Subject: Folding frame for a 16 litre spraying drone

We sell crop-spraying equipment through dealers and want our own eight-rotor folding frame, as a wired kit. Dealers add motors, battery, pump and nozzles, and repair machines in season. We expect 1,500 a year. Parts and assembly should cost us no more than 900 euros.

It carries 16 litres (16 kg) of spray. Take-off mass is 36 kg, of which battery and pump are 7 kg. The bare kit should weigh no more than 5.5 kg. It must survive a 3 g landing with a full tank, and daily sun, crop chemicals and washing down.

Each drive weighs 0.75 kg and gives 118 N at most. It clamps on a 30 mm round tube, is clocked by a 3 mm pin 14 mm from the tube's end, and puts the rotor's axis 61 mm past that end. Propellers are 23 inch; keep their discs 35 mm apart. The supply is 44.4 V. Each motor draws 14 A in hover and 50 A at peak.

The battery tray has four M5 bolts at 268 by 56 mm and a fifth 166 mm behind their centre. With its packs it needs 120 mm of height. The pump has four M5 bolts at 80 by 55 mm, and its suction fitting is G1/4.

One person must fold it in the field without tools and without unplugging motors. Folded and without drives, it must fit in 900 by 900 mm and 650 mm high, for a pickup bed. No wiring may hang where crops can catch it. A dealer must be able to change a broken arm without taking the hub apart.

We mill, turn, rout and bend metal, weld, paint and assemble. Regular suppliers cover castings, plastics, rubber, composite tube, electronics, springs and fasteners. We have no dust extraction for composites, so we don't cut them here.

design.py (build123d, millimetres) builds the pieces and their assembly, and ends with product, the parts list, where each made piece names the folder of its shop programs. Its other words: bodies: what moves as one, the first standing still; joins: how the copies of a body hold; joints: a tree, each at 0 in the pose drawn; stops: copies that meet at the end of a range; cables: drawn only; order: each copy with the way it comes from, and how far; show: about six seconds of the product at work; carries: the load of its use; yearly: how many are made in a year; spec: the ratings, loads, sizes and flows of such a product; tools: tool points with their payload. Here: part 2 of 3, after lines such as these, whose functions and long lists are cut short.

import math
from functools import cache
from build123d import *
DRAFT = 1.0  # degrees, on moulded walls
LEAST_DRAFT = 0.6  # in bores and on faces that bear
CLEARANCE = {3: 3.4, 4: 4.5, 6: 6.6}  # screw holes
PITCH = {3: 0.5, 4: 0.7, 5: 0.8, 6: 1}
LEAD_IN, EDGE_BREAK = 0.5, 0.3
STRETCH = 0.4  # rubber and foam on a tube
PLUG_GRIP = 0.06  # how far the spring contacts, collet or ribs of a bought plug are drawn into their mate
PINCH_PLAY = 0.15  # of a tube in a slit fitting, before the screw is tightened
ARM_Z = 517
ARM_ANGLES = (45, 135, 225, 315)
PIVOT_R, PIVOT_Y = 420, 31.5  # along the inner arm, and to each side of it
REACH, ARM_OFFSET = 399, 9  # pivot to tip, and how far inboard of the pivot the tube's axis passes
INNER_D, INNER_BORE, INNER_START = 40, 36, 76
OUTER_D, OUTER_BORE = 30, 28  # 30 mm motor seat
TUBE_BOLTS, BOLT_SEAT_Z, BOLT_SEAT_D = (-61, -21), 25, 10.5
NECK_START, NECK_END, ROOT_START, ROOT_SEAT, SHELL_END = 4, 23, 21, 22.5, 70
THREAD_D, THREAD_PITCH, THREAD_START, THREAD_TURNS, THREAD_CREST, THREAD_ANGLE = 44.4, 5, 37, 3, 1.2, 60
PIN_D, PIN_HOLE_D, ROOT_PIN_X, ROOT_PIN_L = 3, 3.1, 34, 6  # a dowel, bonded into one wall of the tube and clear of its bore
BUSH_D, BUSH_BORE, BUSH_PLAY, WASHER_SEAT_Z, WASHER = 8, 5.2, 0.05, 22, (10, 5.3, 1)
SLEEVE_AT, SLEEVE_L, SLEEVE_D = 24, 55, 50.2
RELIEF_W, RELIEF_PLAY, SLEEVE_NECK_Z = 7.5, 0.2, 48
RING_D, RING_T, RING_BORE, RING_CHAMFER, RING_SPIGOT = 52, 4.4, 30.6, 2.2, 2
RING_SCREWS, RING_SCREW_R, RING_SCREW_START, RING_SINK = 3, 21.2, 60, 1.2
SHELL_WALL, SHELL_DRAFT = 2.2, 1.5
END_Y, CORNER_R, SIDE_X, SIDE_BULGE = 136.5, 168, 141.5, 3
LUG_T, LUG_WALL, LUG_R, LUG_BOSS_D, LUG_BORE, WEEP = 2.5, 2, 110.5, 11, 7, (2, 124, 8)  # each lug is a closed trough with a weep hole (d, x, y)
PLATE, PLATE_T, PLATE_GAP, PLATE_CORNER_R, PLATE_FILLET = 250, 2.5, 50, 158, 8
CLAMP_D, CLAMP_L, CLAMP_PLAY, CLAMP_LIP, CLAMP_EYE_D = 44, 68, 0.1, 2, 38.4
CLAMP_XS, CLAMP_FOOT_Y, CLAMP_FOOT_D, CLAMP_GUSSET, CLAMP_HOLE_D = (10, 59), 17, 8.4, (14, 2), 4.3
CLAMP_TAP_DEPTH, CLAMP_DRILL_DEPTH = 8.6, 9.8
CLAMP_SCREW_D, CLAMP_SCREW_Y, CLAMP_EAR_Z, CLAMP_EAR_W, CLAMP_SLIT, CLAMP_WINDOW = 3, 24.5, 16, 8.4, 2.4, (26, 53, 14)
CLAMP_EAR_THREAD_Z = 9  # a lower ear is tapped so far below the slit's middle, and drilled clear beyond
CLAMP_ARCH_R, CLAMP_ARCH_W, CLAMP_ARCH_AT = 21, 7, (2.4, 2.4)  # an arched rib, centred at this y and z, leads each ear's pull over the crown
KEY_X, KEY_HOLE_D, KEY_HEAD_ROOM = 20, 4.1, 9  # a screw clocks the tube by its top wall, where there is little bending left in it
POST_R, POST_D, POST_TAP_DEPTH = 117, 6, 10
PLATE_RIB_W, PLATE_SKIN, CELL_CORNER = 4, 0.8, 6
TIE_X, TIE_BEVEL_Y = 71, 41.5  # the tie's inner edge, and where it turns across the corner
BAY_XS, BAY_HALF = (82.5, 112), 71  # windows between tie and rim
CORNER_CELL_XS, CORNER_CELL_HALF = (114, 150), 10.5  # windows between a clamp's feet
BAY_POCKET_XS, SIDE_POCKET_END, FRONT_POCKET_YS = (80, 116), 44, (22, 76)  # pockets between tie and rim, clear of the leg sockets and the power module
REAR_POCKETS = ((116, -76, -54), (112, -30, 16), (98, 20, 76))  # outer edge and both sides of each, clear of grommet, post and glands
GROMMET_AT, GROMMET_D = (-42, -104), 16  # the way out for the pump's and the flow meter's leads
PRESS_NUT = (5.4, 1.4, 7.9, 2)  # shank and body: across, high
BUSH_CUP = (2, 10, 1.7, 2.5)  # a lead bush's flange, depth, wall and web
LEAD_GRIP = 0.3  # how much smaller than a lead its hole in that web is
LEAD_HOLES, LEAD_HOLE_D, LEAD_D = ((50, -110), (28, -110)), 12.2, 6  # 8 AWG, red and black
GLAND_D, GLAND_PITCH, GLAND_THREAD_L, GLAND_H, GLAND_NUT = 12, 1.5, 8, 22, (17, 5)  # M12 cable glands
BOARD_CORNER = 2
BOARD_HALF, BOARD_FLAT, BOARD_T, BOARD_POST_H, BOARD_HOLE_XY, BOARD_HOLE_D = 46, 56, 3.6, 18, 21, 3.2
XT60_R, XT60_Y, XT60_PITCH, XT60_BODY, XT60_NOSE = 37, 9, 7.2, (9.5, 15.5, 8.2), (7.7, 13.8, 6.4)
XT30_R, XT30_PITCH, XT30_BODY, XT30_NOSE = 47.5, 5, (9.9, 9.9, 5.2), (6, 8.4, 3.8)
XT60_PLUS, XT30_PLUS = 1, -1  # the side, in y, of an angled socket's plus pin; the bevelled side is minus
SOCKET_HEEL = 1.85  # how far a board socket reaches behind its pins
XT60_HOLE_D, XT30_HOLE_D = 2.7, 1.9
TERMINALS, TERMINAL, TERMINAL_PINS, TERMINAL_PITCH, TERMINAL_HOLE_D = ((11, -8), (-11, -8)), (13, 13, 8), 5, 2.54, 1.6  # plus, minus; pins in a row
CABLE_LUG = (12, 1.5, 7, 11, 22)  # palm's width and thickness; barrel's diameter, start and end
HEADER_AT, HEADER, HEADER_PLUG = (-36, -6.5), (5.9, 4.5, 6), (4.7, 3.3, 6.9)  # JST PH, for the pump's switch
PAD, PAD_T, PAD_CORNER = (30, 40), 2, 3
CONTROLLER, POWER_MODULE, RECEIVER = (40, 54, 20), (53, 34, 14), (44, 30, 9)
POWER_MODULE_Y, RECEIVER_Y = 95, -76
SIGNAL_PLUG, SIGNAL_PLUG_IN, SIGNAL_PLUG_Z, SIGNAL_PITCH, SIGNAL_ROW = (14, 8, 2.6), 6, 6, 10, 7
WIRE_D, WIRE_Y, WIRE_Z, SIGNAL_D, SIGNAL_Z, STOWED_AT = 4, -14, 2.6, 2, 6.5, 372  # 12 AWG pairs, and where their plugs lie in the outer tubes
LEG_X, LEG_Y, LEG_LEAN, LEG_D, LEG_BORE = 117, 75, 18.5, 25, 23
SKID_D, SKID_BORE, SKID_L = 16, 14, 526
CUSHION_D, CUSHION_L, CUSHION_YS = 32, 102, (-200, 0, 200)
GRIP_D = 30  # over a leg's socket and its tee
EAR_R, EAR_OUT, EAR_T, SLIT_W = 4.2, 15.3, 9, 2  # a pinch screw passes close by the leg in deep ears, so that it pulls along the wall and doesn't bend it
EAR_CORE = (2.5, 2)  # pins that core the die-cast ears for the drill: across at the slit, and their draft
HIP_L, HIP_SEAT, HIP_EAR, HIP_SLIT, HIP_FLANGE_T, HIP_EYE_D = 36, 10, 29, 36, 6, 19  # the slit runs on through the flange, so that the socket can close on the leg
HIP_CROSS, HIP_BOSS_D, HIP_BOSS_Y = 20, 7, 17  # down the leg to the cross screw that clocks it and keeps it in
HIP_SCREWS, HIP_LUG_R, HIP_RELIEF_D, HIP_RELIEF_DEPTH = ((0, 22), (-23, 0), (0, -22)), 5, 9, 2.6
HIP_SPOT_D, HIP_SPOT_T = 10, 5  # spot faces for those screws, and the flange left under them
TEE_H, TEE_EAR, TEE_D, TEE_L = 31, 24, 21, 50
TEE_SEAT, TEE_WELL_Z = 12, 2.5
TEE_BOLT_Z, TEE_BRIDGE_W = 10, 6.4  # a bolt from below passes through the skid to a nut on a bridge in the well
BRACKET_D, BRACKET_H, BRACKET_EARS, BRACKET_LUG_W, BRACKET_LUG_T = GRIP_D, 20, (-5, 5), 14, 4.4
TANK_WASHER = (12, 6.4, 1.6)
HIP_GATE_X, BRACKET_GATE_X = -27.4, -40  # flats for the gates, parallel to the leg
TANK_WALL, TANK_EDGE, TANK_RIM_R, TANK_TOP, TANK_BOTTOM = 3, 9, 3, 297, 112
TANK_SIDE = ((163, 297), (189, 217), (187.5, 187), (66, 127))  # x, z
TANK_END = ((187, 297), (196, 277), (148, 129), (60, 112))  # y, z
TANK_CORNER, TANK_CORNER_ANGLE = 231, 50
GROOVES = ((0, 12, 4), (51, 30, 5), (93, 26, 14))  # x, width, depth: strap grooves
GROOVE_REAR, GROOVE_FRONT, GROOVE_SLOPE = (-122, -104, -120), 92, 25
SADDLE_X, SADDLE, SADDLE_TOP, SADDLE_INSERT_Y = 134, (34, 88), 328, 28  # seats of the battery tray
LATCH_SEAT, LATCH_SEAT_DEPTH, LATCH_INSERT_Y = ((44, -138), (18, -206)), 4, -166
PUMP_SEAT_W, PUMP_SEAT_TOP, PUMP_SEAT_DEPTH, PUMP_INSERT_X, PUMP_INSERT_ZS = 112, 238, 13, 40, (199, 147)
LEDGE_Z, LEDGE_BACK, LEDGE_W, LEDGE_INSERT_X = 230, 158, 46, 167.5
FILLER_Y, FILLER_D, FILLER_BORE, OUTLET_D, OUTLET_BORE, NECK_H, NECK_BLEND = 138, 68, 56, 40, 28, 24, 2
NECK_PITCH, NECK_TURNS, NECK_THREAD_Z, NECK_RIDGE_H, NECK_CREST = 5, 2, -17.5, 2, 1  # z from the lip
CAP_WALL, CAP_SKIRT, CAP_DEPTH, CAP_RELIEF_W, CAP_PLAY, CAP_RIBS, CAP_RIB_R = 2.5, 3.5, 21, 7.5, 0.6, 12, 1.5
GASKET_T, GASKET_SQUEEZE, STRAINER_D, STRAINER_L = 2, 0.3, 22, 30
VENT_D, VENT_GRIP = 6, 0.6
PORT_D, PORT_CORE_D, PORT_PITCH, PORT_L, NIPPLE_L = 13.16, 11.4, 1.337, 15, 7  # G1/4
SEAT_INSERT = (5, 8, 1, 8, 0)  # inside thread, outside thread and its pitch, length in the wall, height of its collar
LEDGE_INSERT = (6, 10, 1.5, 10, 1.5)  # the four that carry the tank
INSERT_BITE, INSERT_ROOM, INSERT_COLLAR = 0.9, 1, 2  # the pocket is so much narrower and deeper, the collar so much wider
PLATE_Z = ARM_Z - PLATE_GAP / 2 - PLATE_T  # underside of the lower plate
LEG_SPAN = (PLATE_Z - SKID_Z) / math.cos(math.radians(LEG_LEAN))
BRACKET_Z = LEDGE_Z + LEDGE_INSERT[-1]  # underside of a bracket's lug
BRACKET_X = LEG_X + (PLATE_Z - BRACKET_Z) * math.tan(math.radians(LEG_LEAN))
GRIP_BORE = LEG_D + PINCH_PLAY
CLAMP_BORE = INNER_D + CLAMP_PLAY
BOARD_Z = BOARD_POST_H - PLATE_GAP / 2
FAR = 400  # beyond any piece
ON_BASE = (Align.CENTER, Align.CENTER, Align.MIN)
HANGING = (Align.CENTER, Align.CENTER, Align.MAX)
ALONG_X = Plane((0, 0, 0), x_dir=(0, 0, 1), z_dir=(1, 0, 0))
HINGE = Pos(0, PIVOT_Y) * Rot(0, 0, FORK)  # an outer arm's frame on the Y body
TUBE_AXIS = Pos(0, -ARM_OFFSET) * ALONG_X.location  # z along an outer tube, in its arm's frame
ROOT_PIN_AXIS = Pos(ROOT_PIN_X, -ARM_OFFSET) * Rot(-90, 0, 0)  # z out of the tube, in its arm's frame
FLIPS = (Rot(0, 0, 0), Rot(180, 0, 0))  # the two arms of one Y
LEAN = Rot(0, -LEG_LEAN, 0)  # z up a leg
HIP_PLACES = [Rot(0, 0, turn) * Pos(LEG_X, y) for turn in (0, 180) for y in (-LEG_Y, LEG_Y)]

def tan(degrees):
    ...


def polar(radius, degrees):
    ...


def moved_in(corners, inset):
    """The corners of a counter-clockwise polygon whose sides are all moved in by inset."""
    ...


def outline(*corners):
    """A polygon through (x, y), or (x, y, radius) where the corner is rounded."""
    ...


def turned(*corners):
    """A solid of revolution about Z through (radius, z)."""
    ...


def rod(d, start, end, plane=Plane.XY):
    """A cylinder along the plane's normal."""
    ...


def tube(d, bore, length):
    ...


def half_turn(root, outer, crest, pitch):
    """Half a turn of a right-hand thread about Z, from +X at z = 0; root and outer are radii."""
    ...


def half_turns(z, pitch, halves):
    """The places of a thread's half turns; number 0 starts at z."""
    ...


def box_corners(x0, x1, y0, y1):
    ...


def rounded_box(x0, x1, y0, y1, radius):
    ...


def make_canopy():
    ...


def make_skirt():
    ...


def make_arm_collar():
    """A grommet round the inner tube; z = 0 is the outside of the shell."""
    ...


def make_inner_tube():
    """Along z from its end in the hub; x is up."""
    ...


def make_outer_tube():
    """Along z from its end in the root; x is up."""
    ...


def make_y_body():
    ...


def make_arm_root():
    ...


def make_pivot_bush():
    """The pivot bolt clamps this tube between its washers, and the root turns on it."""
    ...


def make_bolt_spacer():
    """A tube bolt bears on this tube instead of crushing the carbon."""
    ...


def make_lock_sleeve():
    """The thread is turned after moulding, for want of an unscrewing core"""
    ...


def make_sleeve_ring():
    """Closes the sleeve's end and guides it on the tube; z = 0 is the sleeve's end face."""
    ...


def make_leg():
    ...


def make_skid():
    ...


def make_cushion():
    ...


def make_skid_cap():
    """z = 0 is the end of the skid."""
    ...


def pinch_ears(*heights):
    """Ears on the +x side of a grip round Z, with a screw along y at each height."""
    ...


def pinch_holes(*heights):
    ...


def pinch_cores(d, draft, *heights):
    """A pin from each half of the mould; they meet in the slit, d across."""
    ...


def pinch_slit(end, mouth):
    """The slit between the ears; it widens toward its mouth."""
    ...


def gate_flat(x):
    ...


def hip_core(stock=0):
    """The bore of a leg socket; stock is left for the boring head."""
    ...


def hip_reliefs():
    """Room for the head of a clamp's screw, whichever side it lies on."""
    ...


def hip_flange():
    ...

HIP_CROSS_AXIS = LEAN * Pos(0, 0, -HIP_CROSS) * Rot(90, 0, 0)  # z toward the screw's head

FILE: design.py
@cache
def hip_casting():
    """A leg socket before it is bored and drilled; its origin is on the leg's axis, under the plate."""
    with BuildPart() as flange:
        extrude(hip_flange(), amount=-HIP_FLANGE_T)
        for side in (1, -1):
            split(bisect_by=Plane((0, 0, -HIP_FLANGE_T), z_dir=(0, -side * tan(SHELL_DRAFT), 1)))
    with BuildPart() as socket:
        add(LEAN * rod(GRIP_D, -HIP_L, HIP_SEAT))
        split(bisect_by=Plane.XY, keep=Keep.BOTTOM)
        add([flange.part, LEAN * pinch_ears(-HIP_EAR)])
        extrude(HIP_CROSS_AXIS * Face(Wire.make_circle(HIP_BOSS_D / 2 + HIP_BOSS_Y * tan(DRAFT))), amount=HIP_BOSS_Y, taper=DRAFT, both=True)
        add(hip_reliefs(), mode=Mode.SUBTRACT)
        split(bisect_by=gate_flat(HIP_GATE_X))
        add([LEAN * cut for cut in (pinch_slit(HIP_SLIT - HIP_L, -HIP_L), *pinch_cores(*EAR_CORE, -HIP_EAR))], mode=Mode.SUBTRACT)
    return socket.part


def make_leg_socket():
    """Its screws go in from below, so that it comes off without opening the hub. The far boss of the cross screw is tapped M3."""
    with BuildPart() as socket:
        add(hip_casting())
        add([hip_core(), *[LEAN * drilled for drilled in pinch_holes(-HIP_EAR)]], mode=Mode.SUBTRACT)
        with Locations(*[Plane((x, y, -HIP_FLANGE_T), z_dir=(0, 0, -1)) for x, y in HIP_SCREWS]):
            CounterBoreHole(CLEARANCE[4] / 2, HIP_SPOT_D / 2, HIP_FLANGE_T - HIP_SPOT_T)
        with Locations(HIP_CROSS_AXIS):
            Cylinder(CLEARANCE[3] / 2, GRIP_D, align=ON_BASE, mode=Mode.SUBTRACT)
            Cylinder(3 / 2, GRIP_D, align=HANGING, mode=Mode.SUBTRACT)
    return socket.part


def tee_cores():
    """The leg's bore with the well under it, the skid's bore, and the slit through both."""
    r, skid, half = GRIP_BORE / 2, (SKID_D + PINCH_PLAY) / 2, TEE_BRIDGE_W / 2
    foot = half + (TEE_BOLT_Z - TEE_WELL_Z) * tan(DRAFT)
    with BuildPart() as bridge:
        extrude(Plane.XZ * outline((-foot, TEE_WELL_Z), (foot, TEE_WELL_Z), (half, TEE_BOLT_Z), (-half, TEE_BOLT_Z)), amount=r, both=True)
        add(rod(TEE_D, -r, r, ALONG_X), mode=Mode.INTERSECT)
    with BuildPart() as leg:
        add(turned((0, TEE_WELL_Z), (skid - 1, TEE_WELL_Z), (LEG_BORE / 2 - LEAD_IN, TEE_SEAT), (r, TEE_SEAT), (r, TEE_H - LEAD_IN), (r + LEAD_IN, TEE_H), (0, TEE_H)))
        add(bridge.part, mode=Mode.SUBTRACT)
    bore = ALONG_X * turned((0, -TEE_L / 2), (skid + LEAD_IN, -TEE_L / 2), (skid, LEAD_IN - TEE_L / 2), (skid, TEE_L / 2 - LEAD_IN), (skid + LEAD_IN, TEE_L / 2), (0, TEE_L / 2))
    return leg.part, bore, Pos(foot + 1, 0) * pinch_slit(0, TEE_H)


@cache
def tee_moulding():
    """The skid runs along x, and the leg stands on z."""
    with BuildPart() as tee:
        add(turned((0, 0), (TEE_D / 2 - 1, 0), (GRIP_D / 2, TEE_SEAT - 1), (GRIP_D / 2, TEE_H), (0, TEE_H)))
        add(ALONG_X * turned((0, -TEE_L / 2), (TEE_D / 2, -TEE_L / 2, 0.6), (TEE_D / 2, TEE_L / 2, 0.6), (0, TEE_L / 2)))
        add(pinch_ears(TEE_EAR))
        add([*tee_cores(), *pinch_cores(CLEARANCE[3], LEAST_DRAFT, TEE_EAR)], mode=Mode.SUBTRACT)
        with Locations((0, 0, -TEE_BOLT_Z)):  # a flat for the bolt's head
            Box(TEE_BRIDGE_W, TEE_D, 1, align=HANGING, mode=Mode.SUBTRACT)
    return tee.part


def make_skid_tee():
    with BuildPart() as tee:
        add(tee_moulding())
        Hole(PIN_HOLE_D / 2)
    return tee.part


BRACKET_HOLE_X = LEDGE_INSERT_X - BRACKET_X


def bracket_cores(stock=0):
    """The upper and the lower half of a bracket's bore; stock is left where they meet, for boring."""
    r, h = GRIP_BORE / 2, BRACKET_H / 2
    return [LEAN * turned((0, 0), (r - stock, 0), (r - stock / 2, side * (h - LEAD_IN)), (r + LEAD_IN, side * h), (0, side * h)) for side in (1, -1)]


@cache
def bracket_casting():
    """Its origin is on the leg's axis, level with the underside of the lug."""
    h, half, tip = BRACKET_H / 2, BRACKET_LUG_W / 2, BRACKET_GATE_X - 5
    with BuildPart() as lug:
        extrude(outline((0, -half - 3), (0, half + 3), (tip, half - 1, half - 2), (tip, 1 - half, half - 2)), amount=BRACKET_LUG_T, dir=(0, 0, 1))
        for side in (1, -1):
            split(bisect_by=Plane((0, 0, 0), z_dir=(0, -side * tan(LEAST_DRAFT), 1)))
            split(bisect_by=Plane((0, 0, BRACKET_LUG_T), z_dir=(0, -side * tan(LEAST_DRAFT), -1)))
        split(bisect_by=gate_flat(BRACKET_GATE_X))
    with BuildPart() as bracket:
        add(LEAN * turned((0, -h), (BRACKET_D / 2, -h, 0.8), (BRACKET_D / 2, h, 0.8), (0, h)))
        add([lug.part, LEAN * pinch_ears(*BRACKET_EARS)])
        add([LEAN * cut for cut in (pinch_slit(h + 1, -h - 1), *pinch_cores(*EAR_CORE, *BRACKET_EARS))], mode=Mode.SUBTRACT)
    return bracket.part


def make_tank_bracket():
    with BuildPart() as bracket:
        add(bracket_casting())
        add([*bracket_cores(), *[LEAN * drilled for drilled in pinch_holes(*BRACKET_EARS)]], mode=Mode.SUBTRACT)
        with Locations((BRACKET_HOLE_X, 0, BRACKET_LUG_T)):
            Hole(CLEARANCE[6] / 2, BRACKET_LUG_T + 1)
    return bracket.part


# ---------------------------------------------------------------- tank


def facet(a, b, axis):
    """The plane through two (distance from the middle, z) points of the tank's section, facing out along x (0) or y (1)."""
    way = Vector(1 - axis, axis)
    return Plane(way * a[0] + Vector(0, 0, a[1]), z_dir=way * (a[1] - b[1]) + Vector(0, 0, b[0] - a[0]))


PUMP_FACE = Plane((0, -TANK_END[1][0], TANK_END[1][1]), x_dir=(1, 0, 0), z_dir=(0, TANK_END[2][1] - TANK_END[1][1], TANK_END[2][0] - TANK_END[1][0]))
PUMP_FLOOR = PUMP_FACE.offset(-PUMP_SEAT_DEPTH)
FILLER = Pos(0, FILLER_Y, TANK_TOP + NECK_H)  # the necks' lips, z outward
OUTLET = Pos(0, 0, TANK_BOTTOM - NECK_H) * Rot(180, 0, 0)


def up_pump_floor(z):
    return (z - PUMP_FLOOR.origin.Z) / PUMP_FLOOR.y_dir.Z


def pad(corners, height, slope, corner, edge, grow, plane):
    """A sloping-sided pad that stands on the plane, its top given by corners; grow thickens it all round."""
    top = moved_in(corners, -grow * tan(45 - slope / 2))
    foot = moved_in(top, -(height + grow) * tan(slope))
    with BuildPart() as block:
        loft([outline(*[(*p, corner + grow + (height + grow) * tan(slope)) for p in foot]), Pos(0, 0, height + grow) * outline(*[(*p, corner + grow) for p in top])], ruled=True)
        fillet(block.faces().sort_by(Axis.Z)[-1].edges(), edge + grow)
    return plane * block.part


def faceted_block(inset):
    with BuildPart() as block:
        with Locations((0, 0, TANK_BOTTOM + inset)):
            Box(2 * FAR, 2 * FAR, TANK_TOP - TANK_BOTTOM - 2 * inset, align=ON_BASE)
        planes = [facet(a, b, axis) for axis, rows in enumerate((TANK_SIDE, TANK_END)) for a, b in zip(rows, rows[1:])]
        for plane in (*planes, Plane(polar(TANK_CORNER, TANK_CORNER_ANGLE), z_dir=polar(1, TANK_CORNER_ANGLE))):
            split(bisect_by=plane.offset(-inset), keep=Keep.BOTTOM)
        for plane in (Plane.YZ, Plane.XZ.rotated((180, 0, 0))):
            split(bisect_by=plane)
            mirror(about=plane)
        fillet(block.edges(), TANK_EDGE - inset)
    return block.part

def tank_dents(inset):
    """Strap grooves, the seats of latch and pump, and the brackets' ledges."""
    above, grooves = 2 * TANK_WALL, []
    roof = Plane((0, 0, TANK_TOP + above), x_dir=(-1, 0, 0), z_dir=(0, 0, -1))
    for (x, width, depth), rear in zip(GROOVES, GROOVE_REAR):
        floor = width / 2 - depth * tan(GROOVE_SLOPE)
        grooves += [pad(box_corners(middle - floor, middle + floor, rear + depth, GROOVE_FRONT), depth + above, GROOVE_SLOPE, 2.5, 1.5, inset, roof) for middle in sorted({x, -x})]
    (wide, inner), (narrow, outer) = LATCH_SEAT
    latch = pad(((-narrow, outer), (narrow, outer), (wide, inner), (-wide, inner)), LATCH_SEAT_DEPTH + above, GROOVE_SLOPE, 5, 1.5, inset, roof)
    into = Plane(PUMP_FACE.offset(above).origin, x_dir=(-1, 0, 0), z_dir=-PUMP_FACE.z_dir)
    pump = pad(box_corners(-PUMP_SEAT_W / 2, PUMP_SEAT_W / 2, up_pump_floor(TANK_BOTTOM - 20), up_pump_floor(PUMP_SEAT_TOP)), PUMP_SEAT_DEPTH + above, 42, 12, 4, inset, into)
    ledge = pad(box_corners(LEDGE_BACK - LEG_X, FAR / 4, -LEDGE_W / 2, LEDGE_W / 2), TANK_TOP + above - LEDGE_Z, 2 * DRAFT, 6, 3, inset, Plane(roof.origin, x_dir=(1, 0, 0), z_dir=(0, 0, -1)))
    return grooves, [latch], [pump], [hip * ledge for hip in HIP_PLACES]


def tank_neck(d, inset):
    """z = 0 is its lip. The thread stands on the outer skin only."""
    r, root, blend = d / 2 - inset, -NECK_H - inset, NECK_BLEND + inset
    with BuildPart() as neck:
        add(turned((0, root - 1), (r + blend + 1, root - 1), (r + blend + 1, root), (r, root, blend), (r, -inset), (0, -inset)).rotate(Axis.Z, 90))
        for place in half_turns(NECK_THREAD_Z, NECK_PITCH, range(0 if inset else 2 * NECK_TURNS)):
            add(place * half_turn(r, r + NECK_RIDGE_H, NECK_CREST, NECK_PITCH))
    return neck.part


@cache
def tank_body(inset):
    """The faceted tank with its dents, saddles and necks, inset from the outer skin."""
    sunk = 3 * TANK_WALL
    saddle = pad(box_corners(-SADDLE[0] / 2, SADDLE[0] / 2, -SADDLE[1] / 2, SADDLE[1] / 2), SADDLE_TOP - TANK_TOP + sunk, 10, 9, 6, -inset, Plane.XY.offset(TANK_TOP - sunk))
    with BuildPart() as tank:
        add(faceted_block(inset))
        for dents in tank_dents(inset):
            before = tank.part
            add(dents, mode=Mode.SUBTRACT)
            if inset < TANK_RIM_R:
                fillet(new_edges(before, *dents, combined=tank.part), TANK_RIM_R - inset)
        before, saddles = tank.part, [Pos(x, 0) * saddle for x in (SADDLE_X, -SADDLE_X)]
        add(saddles)
        fillet(new_edges(before, *saddles, combined=tank.part), NECK_BLEND + inset)
        add([FILLER * tank_neck(FILLER_D, inset), OUTLET * tank_neck(OUTLET_D, inset)])
    return tank.part


LEDGE_INSERTS = [hip * Pos(LEDGE_INSERT_X - LEG_X, 0, LEDGE_Z) for hip in HIP_PLACES]  # z out of the wall
SEAT_INSERTS = [
    *[Pos(x * SADDLE_X, y * SADDLE_INSERT_Y, SADDLE_TOP) for x in (1, -1) for y in (1, -1)],
    Pos(0, LATCH_INSERT_Y, TANK_TOP - LATCH_SEAT_DEPTH),
    *[PUMP_FLOOR.location * Pos(x * PUMP_INSERT_X, up_pump_floor(z)) for x in (1, -1) for z in PUMP_INSERT_ZS],
]


def insert_pocket(_d, outer, _pitch, length, _high):
    """z = 0 is the outside of the tank."""
    r, deep = (outer - INSERT_BITE) / 2, length + INSERT_ROOM
    return turned((0, -deep), (r - deep * tan(LEAST_DRAFT), -deep), (r, -LEAD_IN), (r + LEAD_IN, 0), (r + LEAD_IN, 1), (0, 1))


def insert_boss(_d, outer, _pitch, length, _high):
    """The wall that grows round a pocket, a little thicker at its root."""
    r, root, end = (outer - INSERT_BITE) / 2 + TANK_WALL, -TANK_WALL, -length - INSERT_ROOM - TANK_WALL
    return turned((0, end), (r - 0.1, end, TANK_WALL + LEAD_IN), (r + EDGE_BREAK, root - 1), (r + 1.5, root + 0.2), (r + 1.5, 0), (0, 0))


@cache
def tank_skin(inset):
    """The tank's outside with a closed pocket for each insert, or its inside with a boss round each."""
    with BuildPart() as skin:
        add(tank_body(inset))
        for size, places in ((LEDGE_INSERT, LEDGE_INSERTS), (SEAT_INSERT, SEAT_INSERTS)):
            add([place * (insert_boss if inset else insert_pocket)(*size) for place in places], mode=Mode.SUBTRACT)
    return skin.part


@cache
def make_tank():
    with BuildPart() as tank:
        add(tank_skin(0))
        add(tank_skin(TANK_WALL), mode=Mode.SUBTRACT)
        add([place * rod(d, -TANK_WALL - 1, 1) for place, d in ((FILLER, FILLER_BORE), (OUTLET, OUTLET_BORE))], mode=Mode.SUBTRACT)
    return tank.part


def cap_moulding(neck_d, hole_d, boss=0):
    """A ribbed cap before its thread is cut; z = 0 is the inside of its top, and boss stands outside round the hole."""
    r, slope = neck_d / 2 + CAP_PLAY, tan(LEAST_DRAFT)
    outer, mouth, hole = r + CAP_SKIRT, r + CAP_DEPTH * slope, hole_d / 2
    foot = outer + (CAP_DEPTH + CAP_WALL) * tan(DRAFT)
    with BuildPart() as cap:
        add(turned((hole, 0), (r, 0), (mouth, LEAD_IN - CAP_DEPTH), (mouth + LEAD_IN, -CAP_DEPTH), (foot, -CAP_DEPTH), (outer, CAP_WALL, 2), (hole, CAP_WALL)))
        with BuildSketch(Plane.XY.offset(-CAP_DEPTH)):
            with PolarLocations(foot, CAP_RIBS):
                Circle(CAP_RIB_R)
        extrude(amount=CAP_DEPTH, taper=2 * DRAFT)
        if boss:
            top = PORT_D / 2 + CAP_WALL
            add(turned((hole, 0), (top + LEAD_IN, 0), (top, boss), (hole, boss)))
            add(turned((0, 0), (hole, 0), (hole + boss * slope, boss), (0, boss)), mode=Mode.SUBTRACT)
    return cap.part


GASKET_RIM = 2 * CAP_PLAY + STRETCH  # over the neck's diameter: tight in the cap
CAP_GROOVE_H = NECK_RIDGE_H + CAP_PLAY
CAP_GROOVE_W = NECK_CREST + 2 * CAP_PLAY * (1 - tan(THREAD_ANGLE / 2))
CAP_GROOVE_Z = NECK_THREAD_Z - GASKET_T + GASKET_SQUEEZE + CAP_PLAY - 0.05  # lifted by the gasket


def screw_cap(neck_d, hole_d, boss=0):
    """The thread is turned after moulding, for want of an unscrewing core"""
    crest = neck_d / 2 + CAP_GROOVE_H
    with BuildPart() as cap:
        add(cap_moulding(neck_d, hole_d, boss))
        add(rod(2 * crest + RELIEF_PLAY, -GASKET_T - CAP_RELIEF_W, -GASKET_T), mode=Mode.SUBTRACT)
        for place in half_turns(CAP_GROOVE_Z, NECK_PITCH, range(-2, 5)):
            add(place * half_turn(neck_d / 2, crest, CAP_GROOVE_W, NECK_PITCH), mode=Mode.SUBTRACT)
    return cap.part


def make_filler_cap():
    return screw_cap(FILLER_D, VENT_D)


def make_outlet_cap():
    with BuildPart() as cap:
        add(screw_cap(OUTLET_D, PORT_CORE_D, PORT_L))
        Hole(PORT_D / 2)
    return cap.part


def make_filler_gasket():
    return tube(FILLER_D + GASKET_RIM, FILLER_BORE, GASKET_T)


def make_outlet_gasket():
    return tube(OUTLET_D + GASKET_RIM, OUTLET_BORE, GASKET_T)


# ---------------------------------------------------------------- hub

QUARTERS = [Rot(0, 0, angle - 45) for angle in ARM_ANGLES]
DIAGONALS = [Rot(0, 0, angle) for angle in ARM_ANGLES]
XT30_WAYS = QUARTERS[1:3]  # power module, pump


def spots(places):
    return [(place.position.X, place.position.Y) for place in places]


CLAMP_PLACES = [way * Pos(INNER_START, 0) for way in DIAGONALS]
CLAMP_FEET = [(x, y) for x in CLAMP_XS for y in (-CLAMP_FOOT_Y, CLAMP_FOOT_Y)]
CLAMP_HOLES = spots(clamp * Pos(*foot) for clamp in CLAMP_PLACES for foot in CLAMP_FEET)
# With its key screw out and its two clamp screws slack, an arm is drawn out while the upper plate stays on
DRIVER_HOLES = spots(clamp * Pos(x, CLAMP_SCREW_Y) for clamp in CLAMP_PLACES for x in CLAMP_XS)
KEY_HOLES = spots(clamp * Pos(KEY_X, 0) for clamp in CLAMP_PLACES)
POST_HOLES = spots(way * Pos(POST_R, 0) for way in QUARTERS)
HIP_HOLES = spots(hip * Pos(x, y) for hip in HIP_PLACES for x, y in HIP_SCREWS)
BOARD_HOLES = spots(way * Pos(BOARD_HOLE_XY, BOARD_HOLE_XY) for way in QUARTERS)
TERMINAL_GRID = [((i - (TERMINAL_PINS - 1) / 2) * TERMINAL_PITCH, (j - (TERMINAL_PINS - 1) / 2) * TERMINAL_PITCH) for i in range(TERMINAL_PINS) for j in range(TERMINAL_PINS)]
LOWER_HOLES = {CLEARANCE[3]: POST_HOLES + BOARD_HOLES, CLAMP_HOLE_D: CLAMP_HOLES, PRESS_NUT[0]: HIP_HOLES, LEAD_HOLE_D: list(LEAD_HOLES), GROMMET_D: [GROMMET_AT]}
UPPER_HOLES = {CLEARANCE[3]: POST_HOLES, CLAMP_HOLE_D: CLAMP_HOLES + DRIVER_HOLES, KEY_HEAD_ROOM: KEY_HOLES}
RIB_IN, RIB_OUT = BOARD_HOLE_XY - PLATE_RIB_W / 2, BOARD_HOLE_XY + PLATE_RIB_W / 2
SIDES, FRONT, REAR = (0, 180), (90,), (270,)
# A cell is its corners, and the angles that it is repeated at
AXIS_CELL = box_corners(RIB_OUT, TIE_X, -RIB_IN, RIB_IN)
PLUG_CELLS = (((RIB_OUT, RIB_OUT), (TIE_X, RIB_OUT), (TIE_X, TIE_BEVEL_Y), (TIE_BEVEL_Y, TIE_X), (RIB_OUT, TIE_X)), SIDES + FRONT + REAR)
UPPER_WINDOWS = [
    PLUG_CELLS,
    (AXIS_CELL, SIDES + FRONT),
    (box_corners(*BAY_XS, -BAY_HALF, BAY_HALF), SIDES + FRONT),
    (box_corners(RIB_OUT, -RECEIVER_Y - PAD[0] / 2, -RIB_IN, RIB_IN), REAR),  # the receiver's pad lies between these two
    (box_corners(-RECEIVER_Y + PAD[0] / 2, BAY_XS[1], -BAY_HALF, BAY_HALF), REAR),
    (box_corners(*CORNER_CELL_XS, -CORNER_CELL_HALF, CORNER_CELL_HALF), ARM_ANGLES),
]
LOWER_POCKETS = [
    PLUG_CELLS,
    (AXIS_CELL, SIDES + FRONT + REAR),
    (box_corners(-RIB_IN, RIB_IN, -RIB_IN, RIB_IN), (0,)),
    *[(box_corners(*BAY_POCKET_XS, *ys), angles) for (near, far), angles in (((PLATE_RIB_W / 2, SIDE_POCKET_END), SIDES), (FRONT_POCKET_YS, FRONT)) for ys in ((near, far), (-far, -near))],
    *[(box_corners(BAY_POCKET_XS[0], *edges), REAR) for edges in REAR_POCKETS],
]


def octagon(half, diagonal, radius):
    """Flats at half on the axes, and at diagonal between them."""
    cut = diagonal * math.sqrt(2) - half
    return outline(*[(*spots([way * Pos(x, y)])[0], radius) for way in QUARTERS for x, y in ((half, cut), (cut, half))])


def cell(corners):
    return outline(*[(*corner, CELL_CORNER) for corner in corners])


def hub_plate(holes, cells, skin=0):
    """Its cells are sunk from above, down to the skin."""
    with BuildPart() as plate:
        extrude(octagon(PLATE / 2, PLATE_CORNER_R, PLATE_FILLET), amount=PLATE_T)
        with BuildSketch(Plane.XY.offset(skin)):
            for corners, angles in cells:
                add([cell(corners).rotate(Axis.Z, angle) for angle in angles])
        extrude(amount=PLATE_T, mode=Mode.SUBTRACT)
        for d, places in holes.items():
            with Locations(*[(x, y, PLATE_T) for x, y in places]):
                Hole(d / 2)
    return plate.part


def make_lower_plate():
    return hub_plate(LOWER_HOLES, LOWER_POCKETS, PLATE_SKIN)


def make_upper_plate():
    return hub_plate(UPPER_HOLES, UPPER_WINDOWS)


def clamp_bore(stock=0):
    """Bored, it ends at a shoulder that stops the tube. As cast, it is one cone from the eye to the mouth."""
    r, eye = CLAMP_BORE / 2, CLAMP_EYE_D / 2
    shoulder = () if stock else ((eye, 0), (r, 0))
    return ALONG_X * turned((0, -CLAMP_LIP), (eye, -CLAMP_LIP), *shoulder, (r - stock, CLAMP_L - LEAD_IN), (r + LEAD_IN, CLAMP_L), (0, CLAMP_L))


def clamp_slit():
    """It widens outward, for the die's slide."""
    half = [(y, CLAMP_SLIT / 2 + (y - CLAMP_SCREW_Y) * tan(DRAFT)) for y in (CLAMP_FOOT_Y, FAR / 4)]
    with BuildPart() as slit:
        extrude(Plane.YZ.offset(-CLAMP_LIP) * outline(*half, *[(y, -z) for y, z in half[::-1]]), amount=CLAMP_LIP + CLAMP_L, dir=(1, 0, 0))
    return slit.part


@cache
def clamp_casting():
    """A slit sleeve with four feet for each plate and a boss for the key screw. Its two pairs of ears reach up the feet, so that they don't bend the thin wall."""
    top, (long, thick), (near, far, half) = PLATE_GAP / 2, CLAMP_GUSSET, CLAMP_WINDOW
    grown, flank = CLAMP_FOOT_D / 2 + top * tan(DRAFT), CLAMP_ARCH_W / 2 + CLAMP_ARCH_R * tan(3 * DRAFT)
    arch = ALONG_X * turned((0, -flank), (CLAMP_ARCH_R, -CLAMP_ARCH_W / 2), (CLAMP_ARCH_R, CLAMP_ARCH_W / 2), (0, flank))
    with BuildPart() as casting:
        with BuildSketch():
            with Locations(*CLAMP_FEET):
                Circle(grown)
        extrude(amount=top, taper=DRAFT)
        for (x, y), side in zip(CLAMP_FEET, (1, 1, -1, -1)):  # gussets
            sections = ((top / 2, long, thick / 2 + top / 2 * tan(DRAFT)), (top - 1, CLAMP_FOOT_D / 3, thick / 2))
            loft([Pos(x + side * reach / 2, y, z) * Face(Wire.make_rect(reach, 2 * w)) for z, reach, w in sections], ruled=True)
        with BuildSketch():
            for x in CLAMP_XS:
                SlotArc(Edge.make_line((x, CLAMP_D / 2), (x, CLAMP_SCREW_Y)), CLAMP_EAR_W + LEAD_IN)
        extrude(amount=CLAMP_EAR_Z, taper=2 * DRAFT)
        with Locations(*[(x, *CLAMP_ARCH_AT) for x in CLAMP_XS]):
            add(arch)
        mirror(about=Plane.XY)
        with BuildSketch():
            with Locations((KEY_X, 0)):
                Circle(grown)
        extrude(amount=top, taper=DRAFT)
        add(ALONG_X * turned((0, -CLAMP_LIP), (CLAMP_D / 2, -CLAMP_LIP, 0.8), (CLAMP_D / 2, CLAMP_L, 0.8), (0, CLAMP_L)))
        extrude(rounded_box(near, far, -half, half, 5), amount=top, taper=-2 * DRAFT, both=True, mode=Mode.SUBTRACT)
        add(clamp_slit(), mode=Mode.SUBTRACT)
    return casting.part


def make_arm_clamp():
    """Feet and key boss are tapped M4, the lower ears M3."""
    with BuildPart() as clamp:
        add(clamp_casting())
        add(clamp_bore(), mode=Mode.SUBTRACT)
        with Locations(*[flip * Pos(x, y, PLATE_GAP / 2) for flip in FLIPS for x, y in CLAMP_FEET]):
            Hole(4 / 2, CLAMP_TAP_DEPTH)
            Hole((4 - PITCH[4]) / 2, CLAMP_DRILL_DEPTH)
        with Locations(*[(x, CLAMP_SCREW_Y) for x in CLAMP_XS]):
            Cylinder(CLEARANCE[CLAMP_SCREW_D] / 2, CLAMP_EAR_Z, align=ON_BASE, mode=Mode.SUBTRACT)
        with Locations(*[Pos(x, CLAMP_SCREW_Y, -CLAMP_EAR_Z) * FLIPS[1] for x in CLAMP_XS]):
            CounterBoreHole(CLAMP_SCREW_D / 2, CLEARANCE[CLAMP_SCREW_D] / 2, CLAMP_EAR_Z - CLAMP_EAR_THREAD_Z, CLAMP_EAR_Z)
        with Locations((KEY_X, 0)):
            Cylinder(4 / 2, PLATE_GAP, align=ON_BASE, mode=Mode.SUBTRACT)
    return clamp.part


def lead_holes():
    """Where the motor leads pass a lead bush: up, across, diameter."""
    return [*[(0, y + pin, WIRE_D) for y in (-XT60_Y, XT60_Y) for pin in (-XT60_PITCH / 2, XT60_PITCH / 2)], *[(SIGNAL_Z + SIGNAL_D, y, SIGNAL_D) for y in (-XT60_Y, XT60_Y)]]


def make_lead_bush():
    """Shuts the inner tube, whose sawn end is z = 0, and grips the motor leads, so that no pull reaches their plugs; x is up."""
    (flange, deep, wall, web), r, rim = BUSH_CUP, (INNER_BORE + STRETCH) / 2, (CLAMP_EYE_D - STRETCH) / 2
    with BuildPart() as bush:
        add(turned((r - wall, -flange, 1), (rim, -flange), (rim, 0), (r, 0), (r, deep - 1), (r - 1, deep), (0, deep), (0, deep - web), (r - wall - 0.1, deep - web, 1)))
        for x, y, d in lead_holes():
            with Locations((x, y, deep)):
                Hole((d - LEAD_GRIP) / 2)
    return bush.part


def make_power_board():
    with BuildPart() as board:
        extrude(octagon(BOARD_FLAT, BOARD_HALF, BOARD_CORNER), amount=BOARD_T)
        pins = spots(way * Pos(XT60_R, y + pin) for way in DIAGONALS for y in (-XT60_Y, XT60_Y) for pin in (-XT60_PITCH / 2, XT60_PITCH / 2))
        small_pins = spots(way * Pos(XT30_R, pin) for way in XT30_WAYS for pin in (-XT30_PITCH / 2, XT30_PITCH / 2))
        press_pins = spots(Pos(*terminal) * Pos(*pin) for terminal in TERMINALS for pin in TERMINAL_GRID)
        for d, places in ((BOARD_HOLE_D, BOARD_HOLES), (TERMINAL_HOLE_D, press_pins), (XT60_HOLE_D, pins), (XT30_HOLE_D, small_pins)):
            with Locations(*[(x, y, BOARD_T) for x, y in places]):
                Hole(d / 2)
    return board.part


def make_foam_pad():
    """Double-sided damping tape under each electronic unit."""
    with BuildPart() as piece:
        with BuildSketch():
            RectangleRounded(*PAD, PAD_CORNER)
        extrude(amount=PAD_T)
    return piece.part


# ---------------------------------------------------------------- bought pieces

HEADS = {"ISO4762": {3: (5.5, 3, 0.3), 4: (7, 4, 0.4), 6: (10, 6, 0.6)}, "ISO7380": {3: (5.7, 1.65, 1.35), 4: (7.6, 2.2, 1.8), 5: (9.5, 2.75, 2.3), 6: (10.5, 3.3, 2.7)}, "ISO7045": {5: (9.5, 3.7, 2.2)}, "TAPPING": {2.2: (4.2, 1.8, 0.9)}}  # across, high, edge radius
NUTS = {3: (5.5, 2.4, 4), 5: (8, 4.7, 6.2)}  # across flats, hexagon, overall


def screw(standard, d, length):
    across, high, edge = HEADS[standard][d]
    with BuildPart() as piece:
        Cylinder(across / 2, high, align=ON_BASE)
        fillet(piece.edges().sort_by(Axis.Z)[-1], edge)
        Cylinder(d / 2, length, align=HANGING)
        with BuildSketch(Plane.XY.offset(high)):
            if standard in ("ISO7045", "TAPPING"):
                Rectangle(0.9 * d, 0.2 * d)
                Rectangle(0.2 * d, 0.9 * d)
            else:
                RegularPolygon(0.36 * d, 6)
        extrude(amount=-0.6 * high, mode=Mode.SUBTRACT)
    return piece.part


def hexagon(across_flats, height, bore):
    with BuildPart() as piece:
        with BuildSketch():
            RegularPolygon(across_flats / 2, 6, major_radius=False)
        extrude(amount=height)
        Hole(bore / 2)
    return piece.part


def locknut(d):
    across, height, overall = NUTS[d]
    with BuildPart() as nut:
        add([hexagon(across, height, d), tube(0.93 * across, d, overall)])
    return nut.part


def dowel(d, length):
    with BuildPart() as pin:
        Cylinder(d / 2, length, align=ON_BASE)
        chamfer(pin.edges().filter_by(GeomType.CIRCLE), EDGE_BREAK)
    return pin.part


def standoff():
    with BuildPart() as post:
        add(dowel(POST_D, PLATE_GAP))
        with Locations(Plane.XY.offset(PLATE_GAP), Plane((0, 0, 0), z_dir=(0, 0, -1))):
            Hole(3 / 2, POST_TAP_DEPTH)
    return post.part


def press_nut():
    """z = 0 is the plate's top, so that the screw draws it home. Its clinching ring is drawn plain"""
    shank, deep, body, high = PRESS_NUT
    return turned((2, -deep), ((shank + PLUG_GRIP) / 2, -deep), ((shank + PLUG_GRIP) / 2, 0), (body / 2, 0), (body / 2, high), (2, high))


def tank_insert(d, outer, _pitch, length, high):
    """z = 0 is the outside of the tank. Its cutting slot isn't drawn"""
    with BuildPart() as piece:
        Cylinder(outer / 2, length, align=HANGING)
        chamfer(piece.edges().sort_by(Axis.Z)[0], LEAD_IN)
        if high:
            Cylinder((outer + INSERT_COLLAR) / 2, high, align=ON_BASE)
        Hole(d / 2)
    return piece.part


def gland():
    """Grips a battery lead, so that a pull doesn't reach the board; z = 0 is the plate's top."""
    with BuildPart() as piece:
        add([tube(GLAND_D, LEAD_D, GLAND_THREAD_L + 5.5).moved(Pos(0, 0, -GLAND_THREAD_L)), hexagon(15, 3.5, LEAD_D)])
        add(turned((LEAD_D / 2, 5.5), (8.4, 5.5), (8.4, GLAND_H, 4), (LEAD_D / 2, GLAND_H)))
    return piece.part


def grommet():
    """Its membrane is pierced for the buyer's leads; z = 0 is the plate's underside."""
    r, lip = (GROMMET_D + STRETCH) / 2, 1.5
    return turned((0, -lip), (r + 2.5, -lip, 1), (r + 2.5, 0), (r, 0), (r, PLATE_T), (r + 1, PLATE_T), (r, PLATE_T + lip), (r - 2, PLATE_T + lip), (r - 2, -LEAD_IN), (0, -LEAD_IN))


def terminal():
    """A brass block tapped M6, on a field of square pins whose corners cut into the holes' plating; z = 0 is the board's top."""
    with BuildPart() as block:
        Box(*TERMINAL, align=ON_BASE)
        with Locations((0, 0, TERMINAL[2])):
            Hole(6 / 2, TERMINAL[2] - LEAD_IN)
        with BuildSketch():
            with Locations(*TERMINAL_GRID):
                RegularPolygon((TERMINAL_HOLE_D + PLUG_GRIP) / 2, 4, rotation=45)
        extrude(amount=-BOARD_T - 1)
    return block.part


def cable_lug():
    """A crimped tube lug with its barrel toward -y; z = 0 is the underside of its palm."""
    wide, thick, d, start, end = CABLE_LUG
    with BuildPart() as lug:
        extrude(rounded_box(-wide / 2, wide / 2, -start - 1, wide / 2, 4), amount=thick)
        add(rod(d, start, end, Plane.XZ.shift_origin((0, 0, d / 2 + EDGE_BREAK))))
        Hole(6.4 / 2)
    return lug.part


def header():
    with BuildPart() as socket:
        Box(*HEADER, align=ON_BASE)
        with Locations((0, 0, 1)):
            Box(*HEADER_PLUG, align=ON_BASE, mode=Mode.SUBTRACT)
    return socket.part


def header_plug():
    with BuildPart() as plug:
        Box(HEADER_PLUG[0] + PLUG_GRIP, *HEADER_PLUG[1:], align=ON_BASE)
    return plug.part


def keyed_block(plus, start, length, width, height):
    """The section of the XT plugs along x, with its two bevelled corners on the minus side."""
    w, h, key = width / 2, height / 2, height / 4
    corners = (-w, -h), (w - key, -h), (w, key - h), (w, h - key), (w - key, h), (-w, h)
    with BuildPart() as block:
        extrude(Plane.YZ.offset(start) * outline(*[(-plus * y, -plus * z) for y, z in corners]), amount=length, dir=(1, 0, 0))
    return block.part


def board_socket(body, nose, plus):
    """An angled XT socket: its pins stand at the origin, on the board's top, and its nose points along x."""
    with BuildPart() as socket:
        with Locations((-SOCKET_HEEL, 0, 0)):
            Box(*body, align=(Align.MIN, Align.CENTER, Align.MIN))
        add(Pos(0, 0, body[2] / 2) * keyed_block(plus, body[0] - SOCKET_HEEL, *nose))
    return socket.part


def cable_plug(body, nose, plus):
    """An XT plug whose shroud starts at the origin, with its solder cups' cover behind it."""
    with BuildPart() as plug:
        Box(nose[0] + body[0], body[1], body[2] - 0.2, align=(Align.MIN, Align.CENTER, Align.CENTER))
        add(keyed_block(plus, 0, nose[0], nose[1] - PLUG_GRIP, nose[2] - PLUG_GRIP), mode=Mode.SUBTRACT)
    return plug.part


def stowed_plug():
    """The motor end of a lead: XT60 socket with two signal pins."""
    with BuildPart() as plug:
        Box(*XT60_BODY, align=(Align.MAX, Align.CENTER, Align.CENTER))
        add(keyed_block(XT60_PLUS, 0, *XT60_NOSE))
    return plug.part


def unit_case(size, sockets=()):
    with BuildPart() as case:
        Box(*size, align=ON_BASE)
        fillet(case.edges().filter_by(Axis.Z), 3)
        chamfer(case.faces().sort_by(Axis.Z)[-1].edges(), 1)
        for place in sockets:
            with Locations(place):
                Box(*SIGNAL_PLUG, align=(Align.MIN, Align.CENTER, Align.CENTER), mode=Mode.SUBTRACT)
    return case.part


def signal_plug():
    with BuildPart() as plug:
        Box(SIGNAL_PLUG[0], SIGNAL_PLUG[1] + PLUG_GRIP, SIGNAL_PLUG[2], align=(Align.MIN, Align.CENTER, Align.CENTER))
    return plug.part


def vent():
    """Lets air in as the tank drains; z = 0 is the inside of the cap."""
    r, head = (VENT_D + VENT_GRIP) / 2, VENT_D
    return turned((1, -2), (r + 1, -2), (r + 1, 0), (r, 0), (r, CAP_WALL), (head, CAP_WALL), (head, CAP_WALL + 3, 2), (1, CAP_WALL + 3))


def strainer():
    """A mesh thimble whose G1/4 nipple screws into the cap from inside; z = 0 is the inside of the cap."""
    r, nipple, bore = STRAINER_D / 2, PORT_D / 2, 4.5
    with BuildPart() as thimble:
        add(turned((bore, NIPPLE_L), (nipple, NIPPLE_L), (nipple, 0), (r, 0), (r, -STRAINER_L, 1), (0, -STRAINER_L), (0, 2 - STRAINER_L), (r - 1.5, 2 - STRAINER_L), (r - 1.5, -2), (bore, -2)))
        with Locations((0, 0, -3)), PolarLocations(0, 3):  # the mesh in its windows isn't drawn
            Box(STRAINER_D + 1, 0.7 * r, STRAINER_L - 6, align=HANGING, mode=Mode.SUBTRACT)
    return thimble.part


def elbow():
    """Push-fit elbow for 12 mm hose, its G1/4 thread down from z = 0."""
    bend = Plane((0, 0, 16), z_dir=(0, 1, 0))
    with BuildPart() as piece:
        add([rod(PORT_D, -NIPPLE_L, 0), hexagon(17, 5, 8), rod(16, 5, 24), rod(20, -9, 26, bend)])
        add([rod(8, -NIPPLE_L, 16), rod(8, -4, 10, bend), rod(12, 8, 26, bend)], mode=Mode.SUBTRACT)
    return piece.part


def blanking_plug():
    """Shuts the elbow until the pump is plumbed in; in the elbow's frame."""
    bend = Plane((0, 0, 16), z_dir=(0, 1, 0))
    with BuildPart() as plug:
        add([rod(12 + PLUG_GRIP, 8, 32, bend), rod(15, 32, 40, bend)])
    return plug.part


# ---------------------------------------------------------------- where the copies stand

OVER = Rot(180, 0, 0)
HUB = Pos(0, 0, ARM_Z)
LOWER = Pos(0, 0, PLATE_Z)
FLOOR = HUB * Pos(0, 0, -PLATE_GAP / 2)  # top of the lower plate
UPPER = HUB * Pos(0, 0, PLATE_GAP / 2)
DECK = UPPER * Pos(0, 0, PLATE_T)
BOARD = HUB * Pos(0, 0, BOARD_Z)
BOARD_TOP = BOARD * Pos(0, 0, BOARD_T)
ARMS = [HUB * way for way in DIAGONALS]
FORKS = [arm * Pos(PIVOT_R, 0) for arm in ARMS]
ROOTS = [fork * flip * HINGE for fork in FORKS for flip in FLIPS]
PIVOTS = [Pos(root.position) for root in ROOTS]
TUBES = [root * TUBE_AXIS for root in ROOTS]
SLEEVES = [axis * Pos(0, 0, SLEEVE_AT) for axis in TUBES]
RINGS = [sleeve * Pos(0, 0, SLEEVE_L) for sleeve in SLEEVES]
CLAMPS = [HUB * clamp for clamp in CLAMP_PLACES]
HIPS = [LOWER * hip for hip in HIP_PLACES]

FEET = [hip * LEAN * Pos(0, 0, -LEG_SPAN) for hip in HIPS]
TEES = [foot * Rot(0, 0, 90) for foot in FEET]
BRACKETS = [hip * Pos(BRACKET_X - LEG_X, 0, BRACKET_Z - PLATE_Z) for hip in HIPS]
SKIDS = [foot * Pos(0, LEG_Y) * Rot(-90, 0, 0) for foot in FEET[::2]]
PINCHES = [
    *[hip * LEAN * Pos(EAR_OUT, 0, -HIP_EAR) * Rot(90, 0, 0) for hip in HIPS],
    *[tee * Pos(EAR_OUT, 0, TEE_EAR) * Rot(90, 0, 0) for tee in TEES],
    *[bracket * LEAN * Pos(EAR_OUT, 0, z) * Rot(90, 0, 0) for bracket in BRACKETS for z in BRACKET_EARS],
]
EAR_FACE = Pos(0, 0, EAR_T + SLIT_W / 2)
CAP_SEAT = Pos(0, 0, GASKET_T - GASKET_SQUEEZE)
PORT = OUTLET * CAP_SEAT * Pos(0, 0, PORT_L)
XT60_SOCKETS = [BOARD_TOP * way * Pos(XT60_R, side * XT60_Y) for way in DIAGONALS for side in (1, -1)]
XT30_SOCKETS = [BOARD_TOP * way * Pos(XT30_R, 0) for way in XT30_WAYS]
XT60_PLUGS = [socket * Pos(XT60_BODY[0] - SOCKET_HEEL, 0, XT60_BODY[2] / 2) for socket in XT60_SOCKETS]
XT30_PLUG = XT30_SOCKETS[0] * Pos(XT30_BODY[0] - SOCKET_HEEL, 0, XT30_BODY[2] / 2)
LUGS = [BOARD_TOP * Pos(x, y, TERMINAL[2]) for x, y in TERMINALS]
PUMP_HEADER = BOARD_TOP * Pos(*HEADER_AT)
PADS = [DECK, FLOOR * Pos(0, POWER_MODULE_Y) * Rot(0, 0, 90), DECK * Pos(0, RECEIVER_Y) * Rot(0, 0, 90)]
UNITS = [DECK * Pos(0, 0, PAD_T), FLOOR * Pos(0, POWER_MODULE_Y, PAD_T), DECK * Pos(0, RECEIVER_Y, PAD_T)]
MOTOR_PORT_ROWS = ((0, 1.5), (0, 0.5), (180, -0.5), (180, -1.5), (180, 1.5), (180, 0.5), (0, -0.5), (0, -1.5))  # side and place of each motor's output
CONTROLLER_PORTS = [
    *[Rot(0, 0, turn) * Pos(CONTROLLER[0] / 2 - SIGNAL_PLUG_IN, row * SIGNAL_PITCH, SIGNAL_PLUG_Z) for turn, row in MOTOR_PORT_ROWS],
    *[Rot(0, 0, turn) * Pos(CONTROLLER[1] / 2 - SIGNAL_PLUG_IN, 0, SIGNAL_PLUG_Z) for turn in (90, 270)],
    Rot(0, 0, 180) * Pos(CONTROLLER[0] / 2 - SIGNAL_PLUG_IN, 0, SIGNAL_PLUG_Z + SIGNAL_ROW),  # the pump's switch
]
FREE_PORTS = [Pos(CONTROLLER[0] / 2 - SIGNAL_PLUG_IN, row * SIGNAL_PITCH, SIGNAL_PLUG_Z + SIGNAL_ROW) for row in (-1, 0, 1)]  # for the buyer's pump speed, flow meter, and GNSS with compass
STOWED_DROP = math.sqrt((OUTER_BORE / 2) ** 2 - (XT60_BODY[1] / 2) ** 2) - XT60_BODY[2] / 2
STOWED = [Pos(0, 0, -STOWED_DROP) * root * Pos(STOWED_AT, -ARM_OFFSET) for root in ROOTS]

if __name__ == "__main__":
    inner_tube, outer_tube, y_body, arm_root, bush = make_inner_tube(), make_outer_tube(), make_y_body(), make_arm_root(), make_pivot_bush()
    sleeve, ring, collar, tube_bush, foam_pad = make_lock_sleeve(), make_sleeve_ring(), make_arm_collar(), make_lead_bush(), make_foam_pad()
    arm_clamp, leg_socket, leg, tee, spacer = make_arm_clamp(), make_leg_socket(), make_leg(), make_skid_tee(), make_bolt_spacer()
    skid, cushion, skid_cap, bracket = make_skid(), make_cushion(), make_skid_cap(), make_tank_bracket()
    plate_screw, clamp_screw, key_screw, skirt_screw = screw("ISO7380", 4, 10), screw("ISO4762", CLAMP_SCREW_D, 25), screw("ISO7380", 4, 8), screw("ISO7380", 3, 12)
    tube_bolt, pivot_bolt, ring_screw, pinch_screw, tank_screw = screw("ISO7045", 5, 60), screw("ISO7380", 5, 55), screw("TAPPING", 2.2, 9.5), screw("ISO4762", 3, 25), screw("ISO4762", 6, 16)
    leg_screw, skid_bolt, board_screw, terminal_screw = screw("ISO4762", 3, 35), screw("ISO7380", 3, 25), screw("ISO7380", 3, 10), screw("ISO7380", 6, 8)
    nut, pinch_nut, plate_nut, washer, tank_washer = locknut(5), locknut(3), press_nut(), tube(*WASHER), tube(*TANK_WASHER)
    root_pin, post, lead_gland, gland_nut = dowel(PIN_D, ROOT_PIN_L), standoff(), gland(), hexagon(*GLAND_NUT, GLAND_D)
    ledge_insert, seat_insert, battery_terminal, battery_lug = tank_insert(*LEDGE_INSERT), tank_insert(*SEAT_INSERT), terminal(), cable_lug()
    board_post, xt60_socket, xt30_socket = hexagon(5.5, BOARD_POST_H, 3), board_socket(XT60_BODY, XT60_NOSE, XT60_PLUS), board_socket(XT30_BODY, XT30_NOSE, XT30_PLUS)
    xt60_plug, motor_plug, servo_plug = cable_plug(XT60_BODY, XT60_NOSE, XT60_PLUS), stowed_plug(), signal_plug()
    assembly = Compound(children=[
        LOWER * make_lower_plate(),  # Lower plate-1
        UPPER * make_upper_plate(),  # Upper plate-1
        HUB * make_canopy(),  # Canopy-1
        HUB * make_skirt(),  # Skirt-1
        *[clamp * arm_clamp for clamp in CLAMPS],  # Arm clamp
        *[FLOOR * Pos(*spot) * post for spot in POST_HOLES],  # Hub post
        *[LOWER * Pos(*spot) * OVER * plate_screw for spot in CLAMP_HOLES],  # Plate screw
        *[DECK * Pos(*spot) * plate_screw for spot in CLAMP_HOLES],  # Plate screw
        *[DECK * Pos(*spot) * board_screw for spot in POST_HOLES],  # Post screw
        *[clamp * Pos(x, CLAMP_SCREW_Y, CLAMP_EAR_Z) * clamp_screw for clamp in CLAMPS for x in CLAMP_XS],  # Clamp screw
        *[UPPER * Pos(*spot) * key_screw for spot in KEY_HOLES],  # Key screw
        *[LOWER * Pos(*spot, -LUG_T) * OVER * skirt_screw for spot in POST_HOLES],  # Skirt screw
        *[arm * Pos(CORNER_R, 0) * ALONG_X.location * collar for arm in ARMS],  # Arm collar
        *[arm * Pos(INNER_START, 0) * ALONG_X.location * inner_tube for arm in ARMS],  # Inner tube
        *[fork * y_body for fork in FORKS],  # Y body
        *[fork * Pos(x, 0) * spacer for fork in FORKS for x in TUBE_BOLTS],  # Bolt spacer
        *[fork * Pos(x, 0, BOLT_SEAT_Z) * tube_bolt for fork in FORKS for x in TUBE_BOLTS],  # Tube bolt
        *[fork * OVER * Pos(x, 0, BOLT_SEAT_Z) * washer for fork in FORKS for x in TUBE_BOLTS],  # Tube washer
        *[fork * OVER * Pos(x, 0, BOLT_SEAT_Z + WASHER[2]) * nut for fork in FORKS for x in TUBE_BOLTS],  # Tube nut
        *[root * arm_root for root in ROOTS],  # Arm root
        *[axis * Pos(0, 0, ROOT_SEAT) * outer_tube for axis in TUBES],  # Outer tube
        *[root * ROOT_PIN_AXIS * Pos(0, 0, OUTER_BORE / 2) * root_pin for root in ROOTS],  # Root pin
        *[pivot * bush for pivot in PIVOTS],  # Pivot bush
        *[pivot * flip * Pos(0, 0, WASHER_SEAT_Z) * washer for flip in FLIPS for pivot in PIVOTS],  # Pivot washer
        *[pivot * Pos(0, 0, WASHER_SEAT_Z + WASHER[2]) * pivot_bolt for pivot in PIVOTS],  # Pivot bolt
        *[pivot * OVER * Pos(0, 0, WASHER_SEAT_Z + WASHER[2]) * nut for pivot in PIVOTS],  # Pivot nut
        *[place * sleeve for place in SLEEVES],  # Lock sleeve
        *[place * ring for place in RINGS],  # Sleeve ring
        *[place * Pos(polar(RING_SCREW_R, RING_SCREW_START + k * 360 / RING_SCREWS)) * Pos(0, 0, RING_T - RING_SINK) * ring_screw for place in RINGS for k in range(RING_SCREWS)],  # Ring screw
        *[hip * leg_socket for hip in HIPS],  # Leg socket
        *[LOWER * Pos(*spot, -HIP_SPOT_T) * OVER * plate_screw for spot in HIP_HOLES],  # Socket screw
        *[FLOOR * Pos(*spot) * plate_nut for spot in HIP_HOLES],  # Press nut
        *[foot * Pos(0, 0, TEE_SEAT) * leg for foot in FEET],  # Leg
        *[hip * HIP_CROSS_AXIS * Pos(0, 0, HIP_BOSS_Y) * leg_screw for hip in HIPS],  # Leg screw
        *[place * tee for place in TEES],  # Skid tee
        *[place * Pos(0, 0, -SKID_L / 2) * skid for place in SKIDS],  # Skid
        *[place * OVER * Pos(0, 0, TEE_BOLT_Z) * skid_bolt for place in TEES],  # Skid bolt
        *[place * Pos(0, 0, TEE_BOLT_Z) * pinch_nut for place in TEES],  # Skid nut
        *[place * Pos(0, 0, y - CUSHION_L / 2) * cushion for place in SKIDS for y in CUSHION_YS],  # Cushion
        *[place * flip * Pos(0, 0, SKID_L / 2) * skid_cap for place in SKIDS for flip in FLIPS],  # Skid cap
        *[place * bracket for place in BRACKETS],  # Tank bracket
        *[place * EAR_FACE * pinch_screw for place in PINCHES],  # Pinch screw
        *[place * OVER * EAR_FACE * pinch_nut for place in PINCHES],  # Pinch nut
        *[place * Pos(BRACKET_HOLE_X, 0, BRACKET_LUG_T) * tank_washer for place in BRACKETS],  # Tank washer
        *[place * Pos(BRACKET_HOLE_X, 0, BRACKET_LUG_T + TANK_WASHER[2]) * tank_screw for place in BRACKETS],  # Tank screw
        Pos(0, 0, 0) * make_tank(),  # Tank-1
        *[place * ledge_insert for place in LEDGE_INSERTS],  # Ledge insert
        *[place * seat_insert for place in SEAT_INSERTS],  # Seat insert
        FILLER * make_filler_gasket(),  # Filler gasket-1
        FILLER * CAP_SEAT * make_filler_cap(),  # Filler cap-1
        FILLER * CAP_SEAT * vent(),  # Vent-1
        OUTLET * CAP_SEAT * strainer(),  # Strainer-1
        OUTLET * make_outlet_gasket(),  # Outlet gasket-1
        OUTLET * CAP_SEAT * make_outlet_cap(),  # Outlet cap-1
        PORT * elbow(),  # Elbow-1
        PORT * blanking_plug(),  # Blanking plug-1
        *[FLOOR * Pos(*spot) * board_post for spot in BOARD_HOLES],  # Board post
        *[face * Pos(*spot) * board_screw for face in (LOWER * OVER, BOARD_TOP) for spot in BOARD_HOLES],  # Board screw
        BOARD * make_power_board(),  # Power board-1
        *[place * xt60_socket for place in XT60_SOCKETS],  # XT60 socket
        *[place * xt30_socket for place in XT30_SOCKETS],  # XT30 socket
        *[BOARD_TOP * Pos(*spot) * battery_terminal for spot in TERMINALS],  # Battery terminal
        *[place * battery_lug for place in LUGS],  # Battery lug
        *[place * Pos(0, 0, CABLE_LUG[1]) * terminal_screw for place in LUGS],  # Terminal screw
        PUMP_HEADER * header(),  # Pump header-1
        PUMP_HEADER * Pos(0, 0, 1) * header_plug(),  # Pump plug-1
        *[place * xt60_plug for place in XT60_PLUGS],  # XT60 plug
        XT30_PLUG * cable_plug(XT30_BODY, XT30_NOSE, XT30_PLUS),  # XT30 plug-1
        *[place * motor_plug for place in STOWED],  # Motor plug
        *[FLOOR * Pos(*spot) * lead_gland for spot in LEAD_HOLES],  # Gland
        *[LOWER * Pos(*spot) * OVER * gland_nut for spot in LEAD_HOLES],  # Gland nut
        LOWER * Pos(*GROMMET_AT) * grommet(),  # Grommet-1
        *[arm * Pos(INNER_START, 0) * ALONG_X.location * tube_bush for arm in ARMS],  # Lead bush
        *[place * foam_pad for place in PADS],  # Foam pad
        UNITS[0] * unit_case(CONTROLLER, CONTROLLER_PORTS + FREE_PORTS),  # Flight controller-1
        UNITS[1] * unit_case(POWER_MODULE),  # Power module-1
        UNITS[2] * unit_case(RECEIVER),  # Receiver-1
        *[UNITS[0] * port * servo_plug for port in CONTROLLER_PORTS],  # Signal plug
    ])
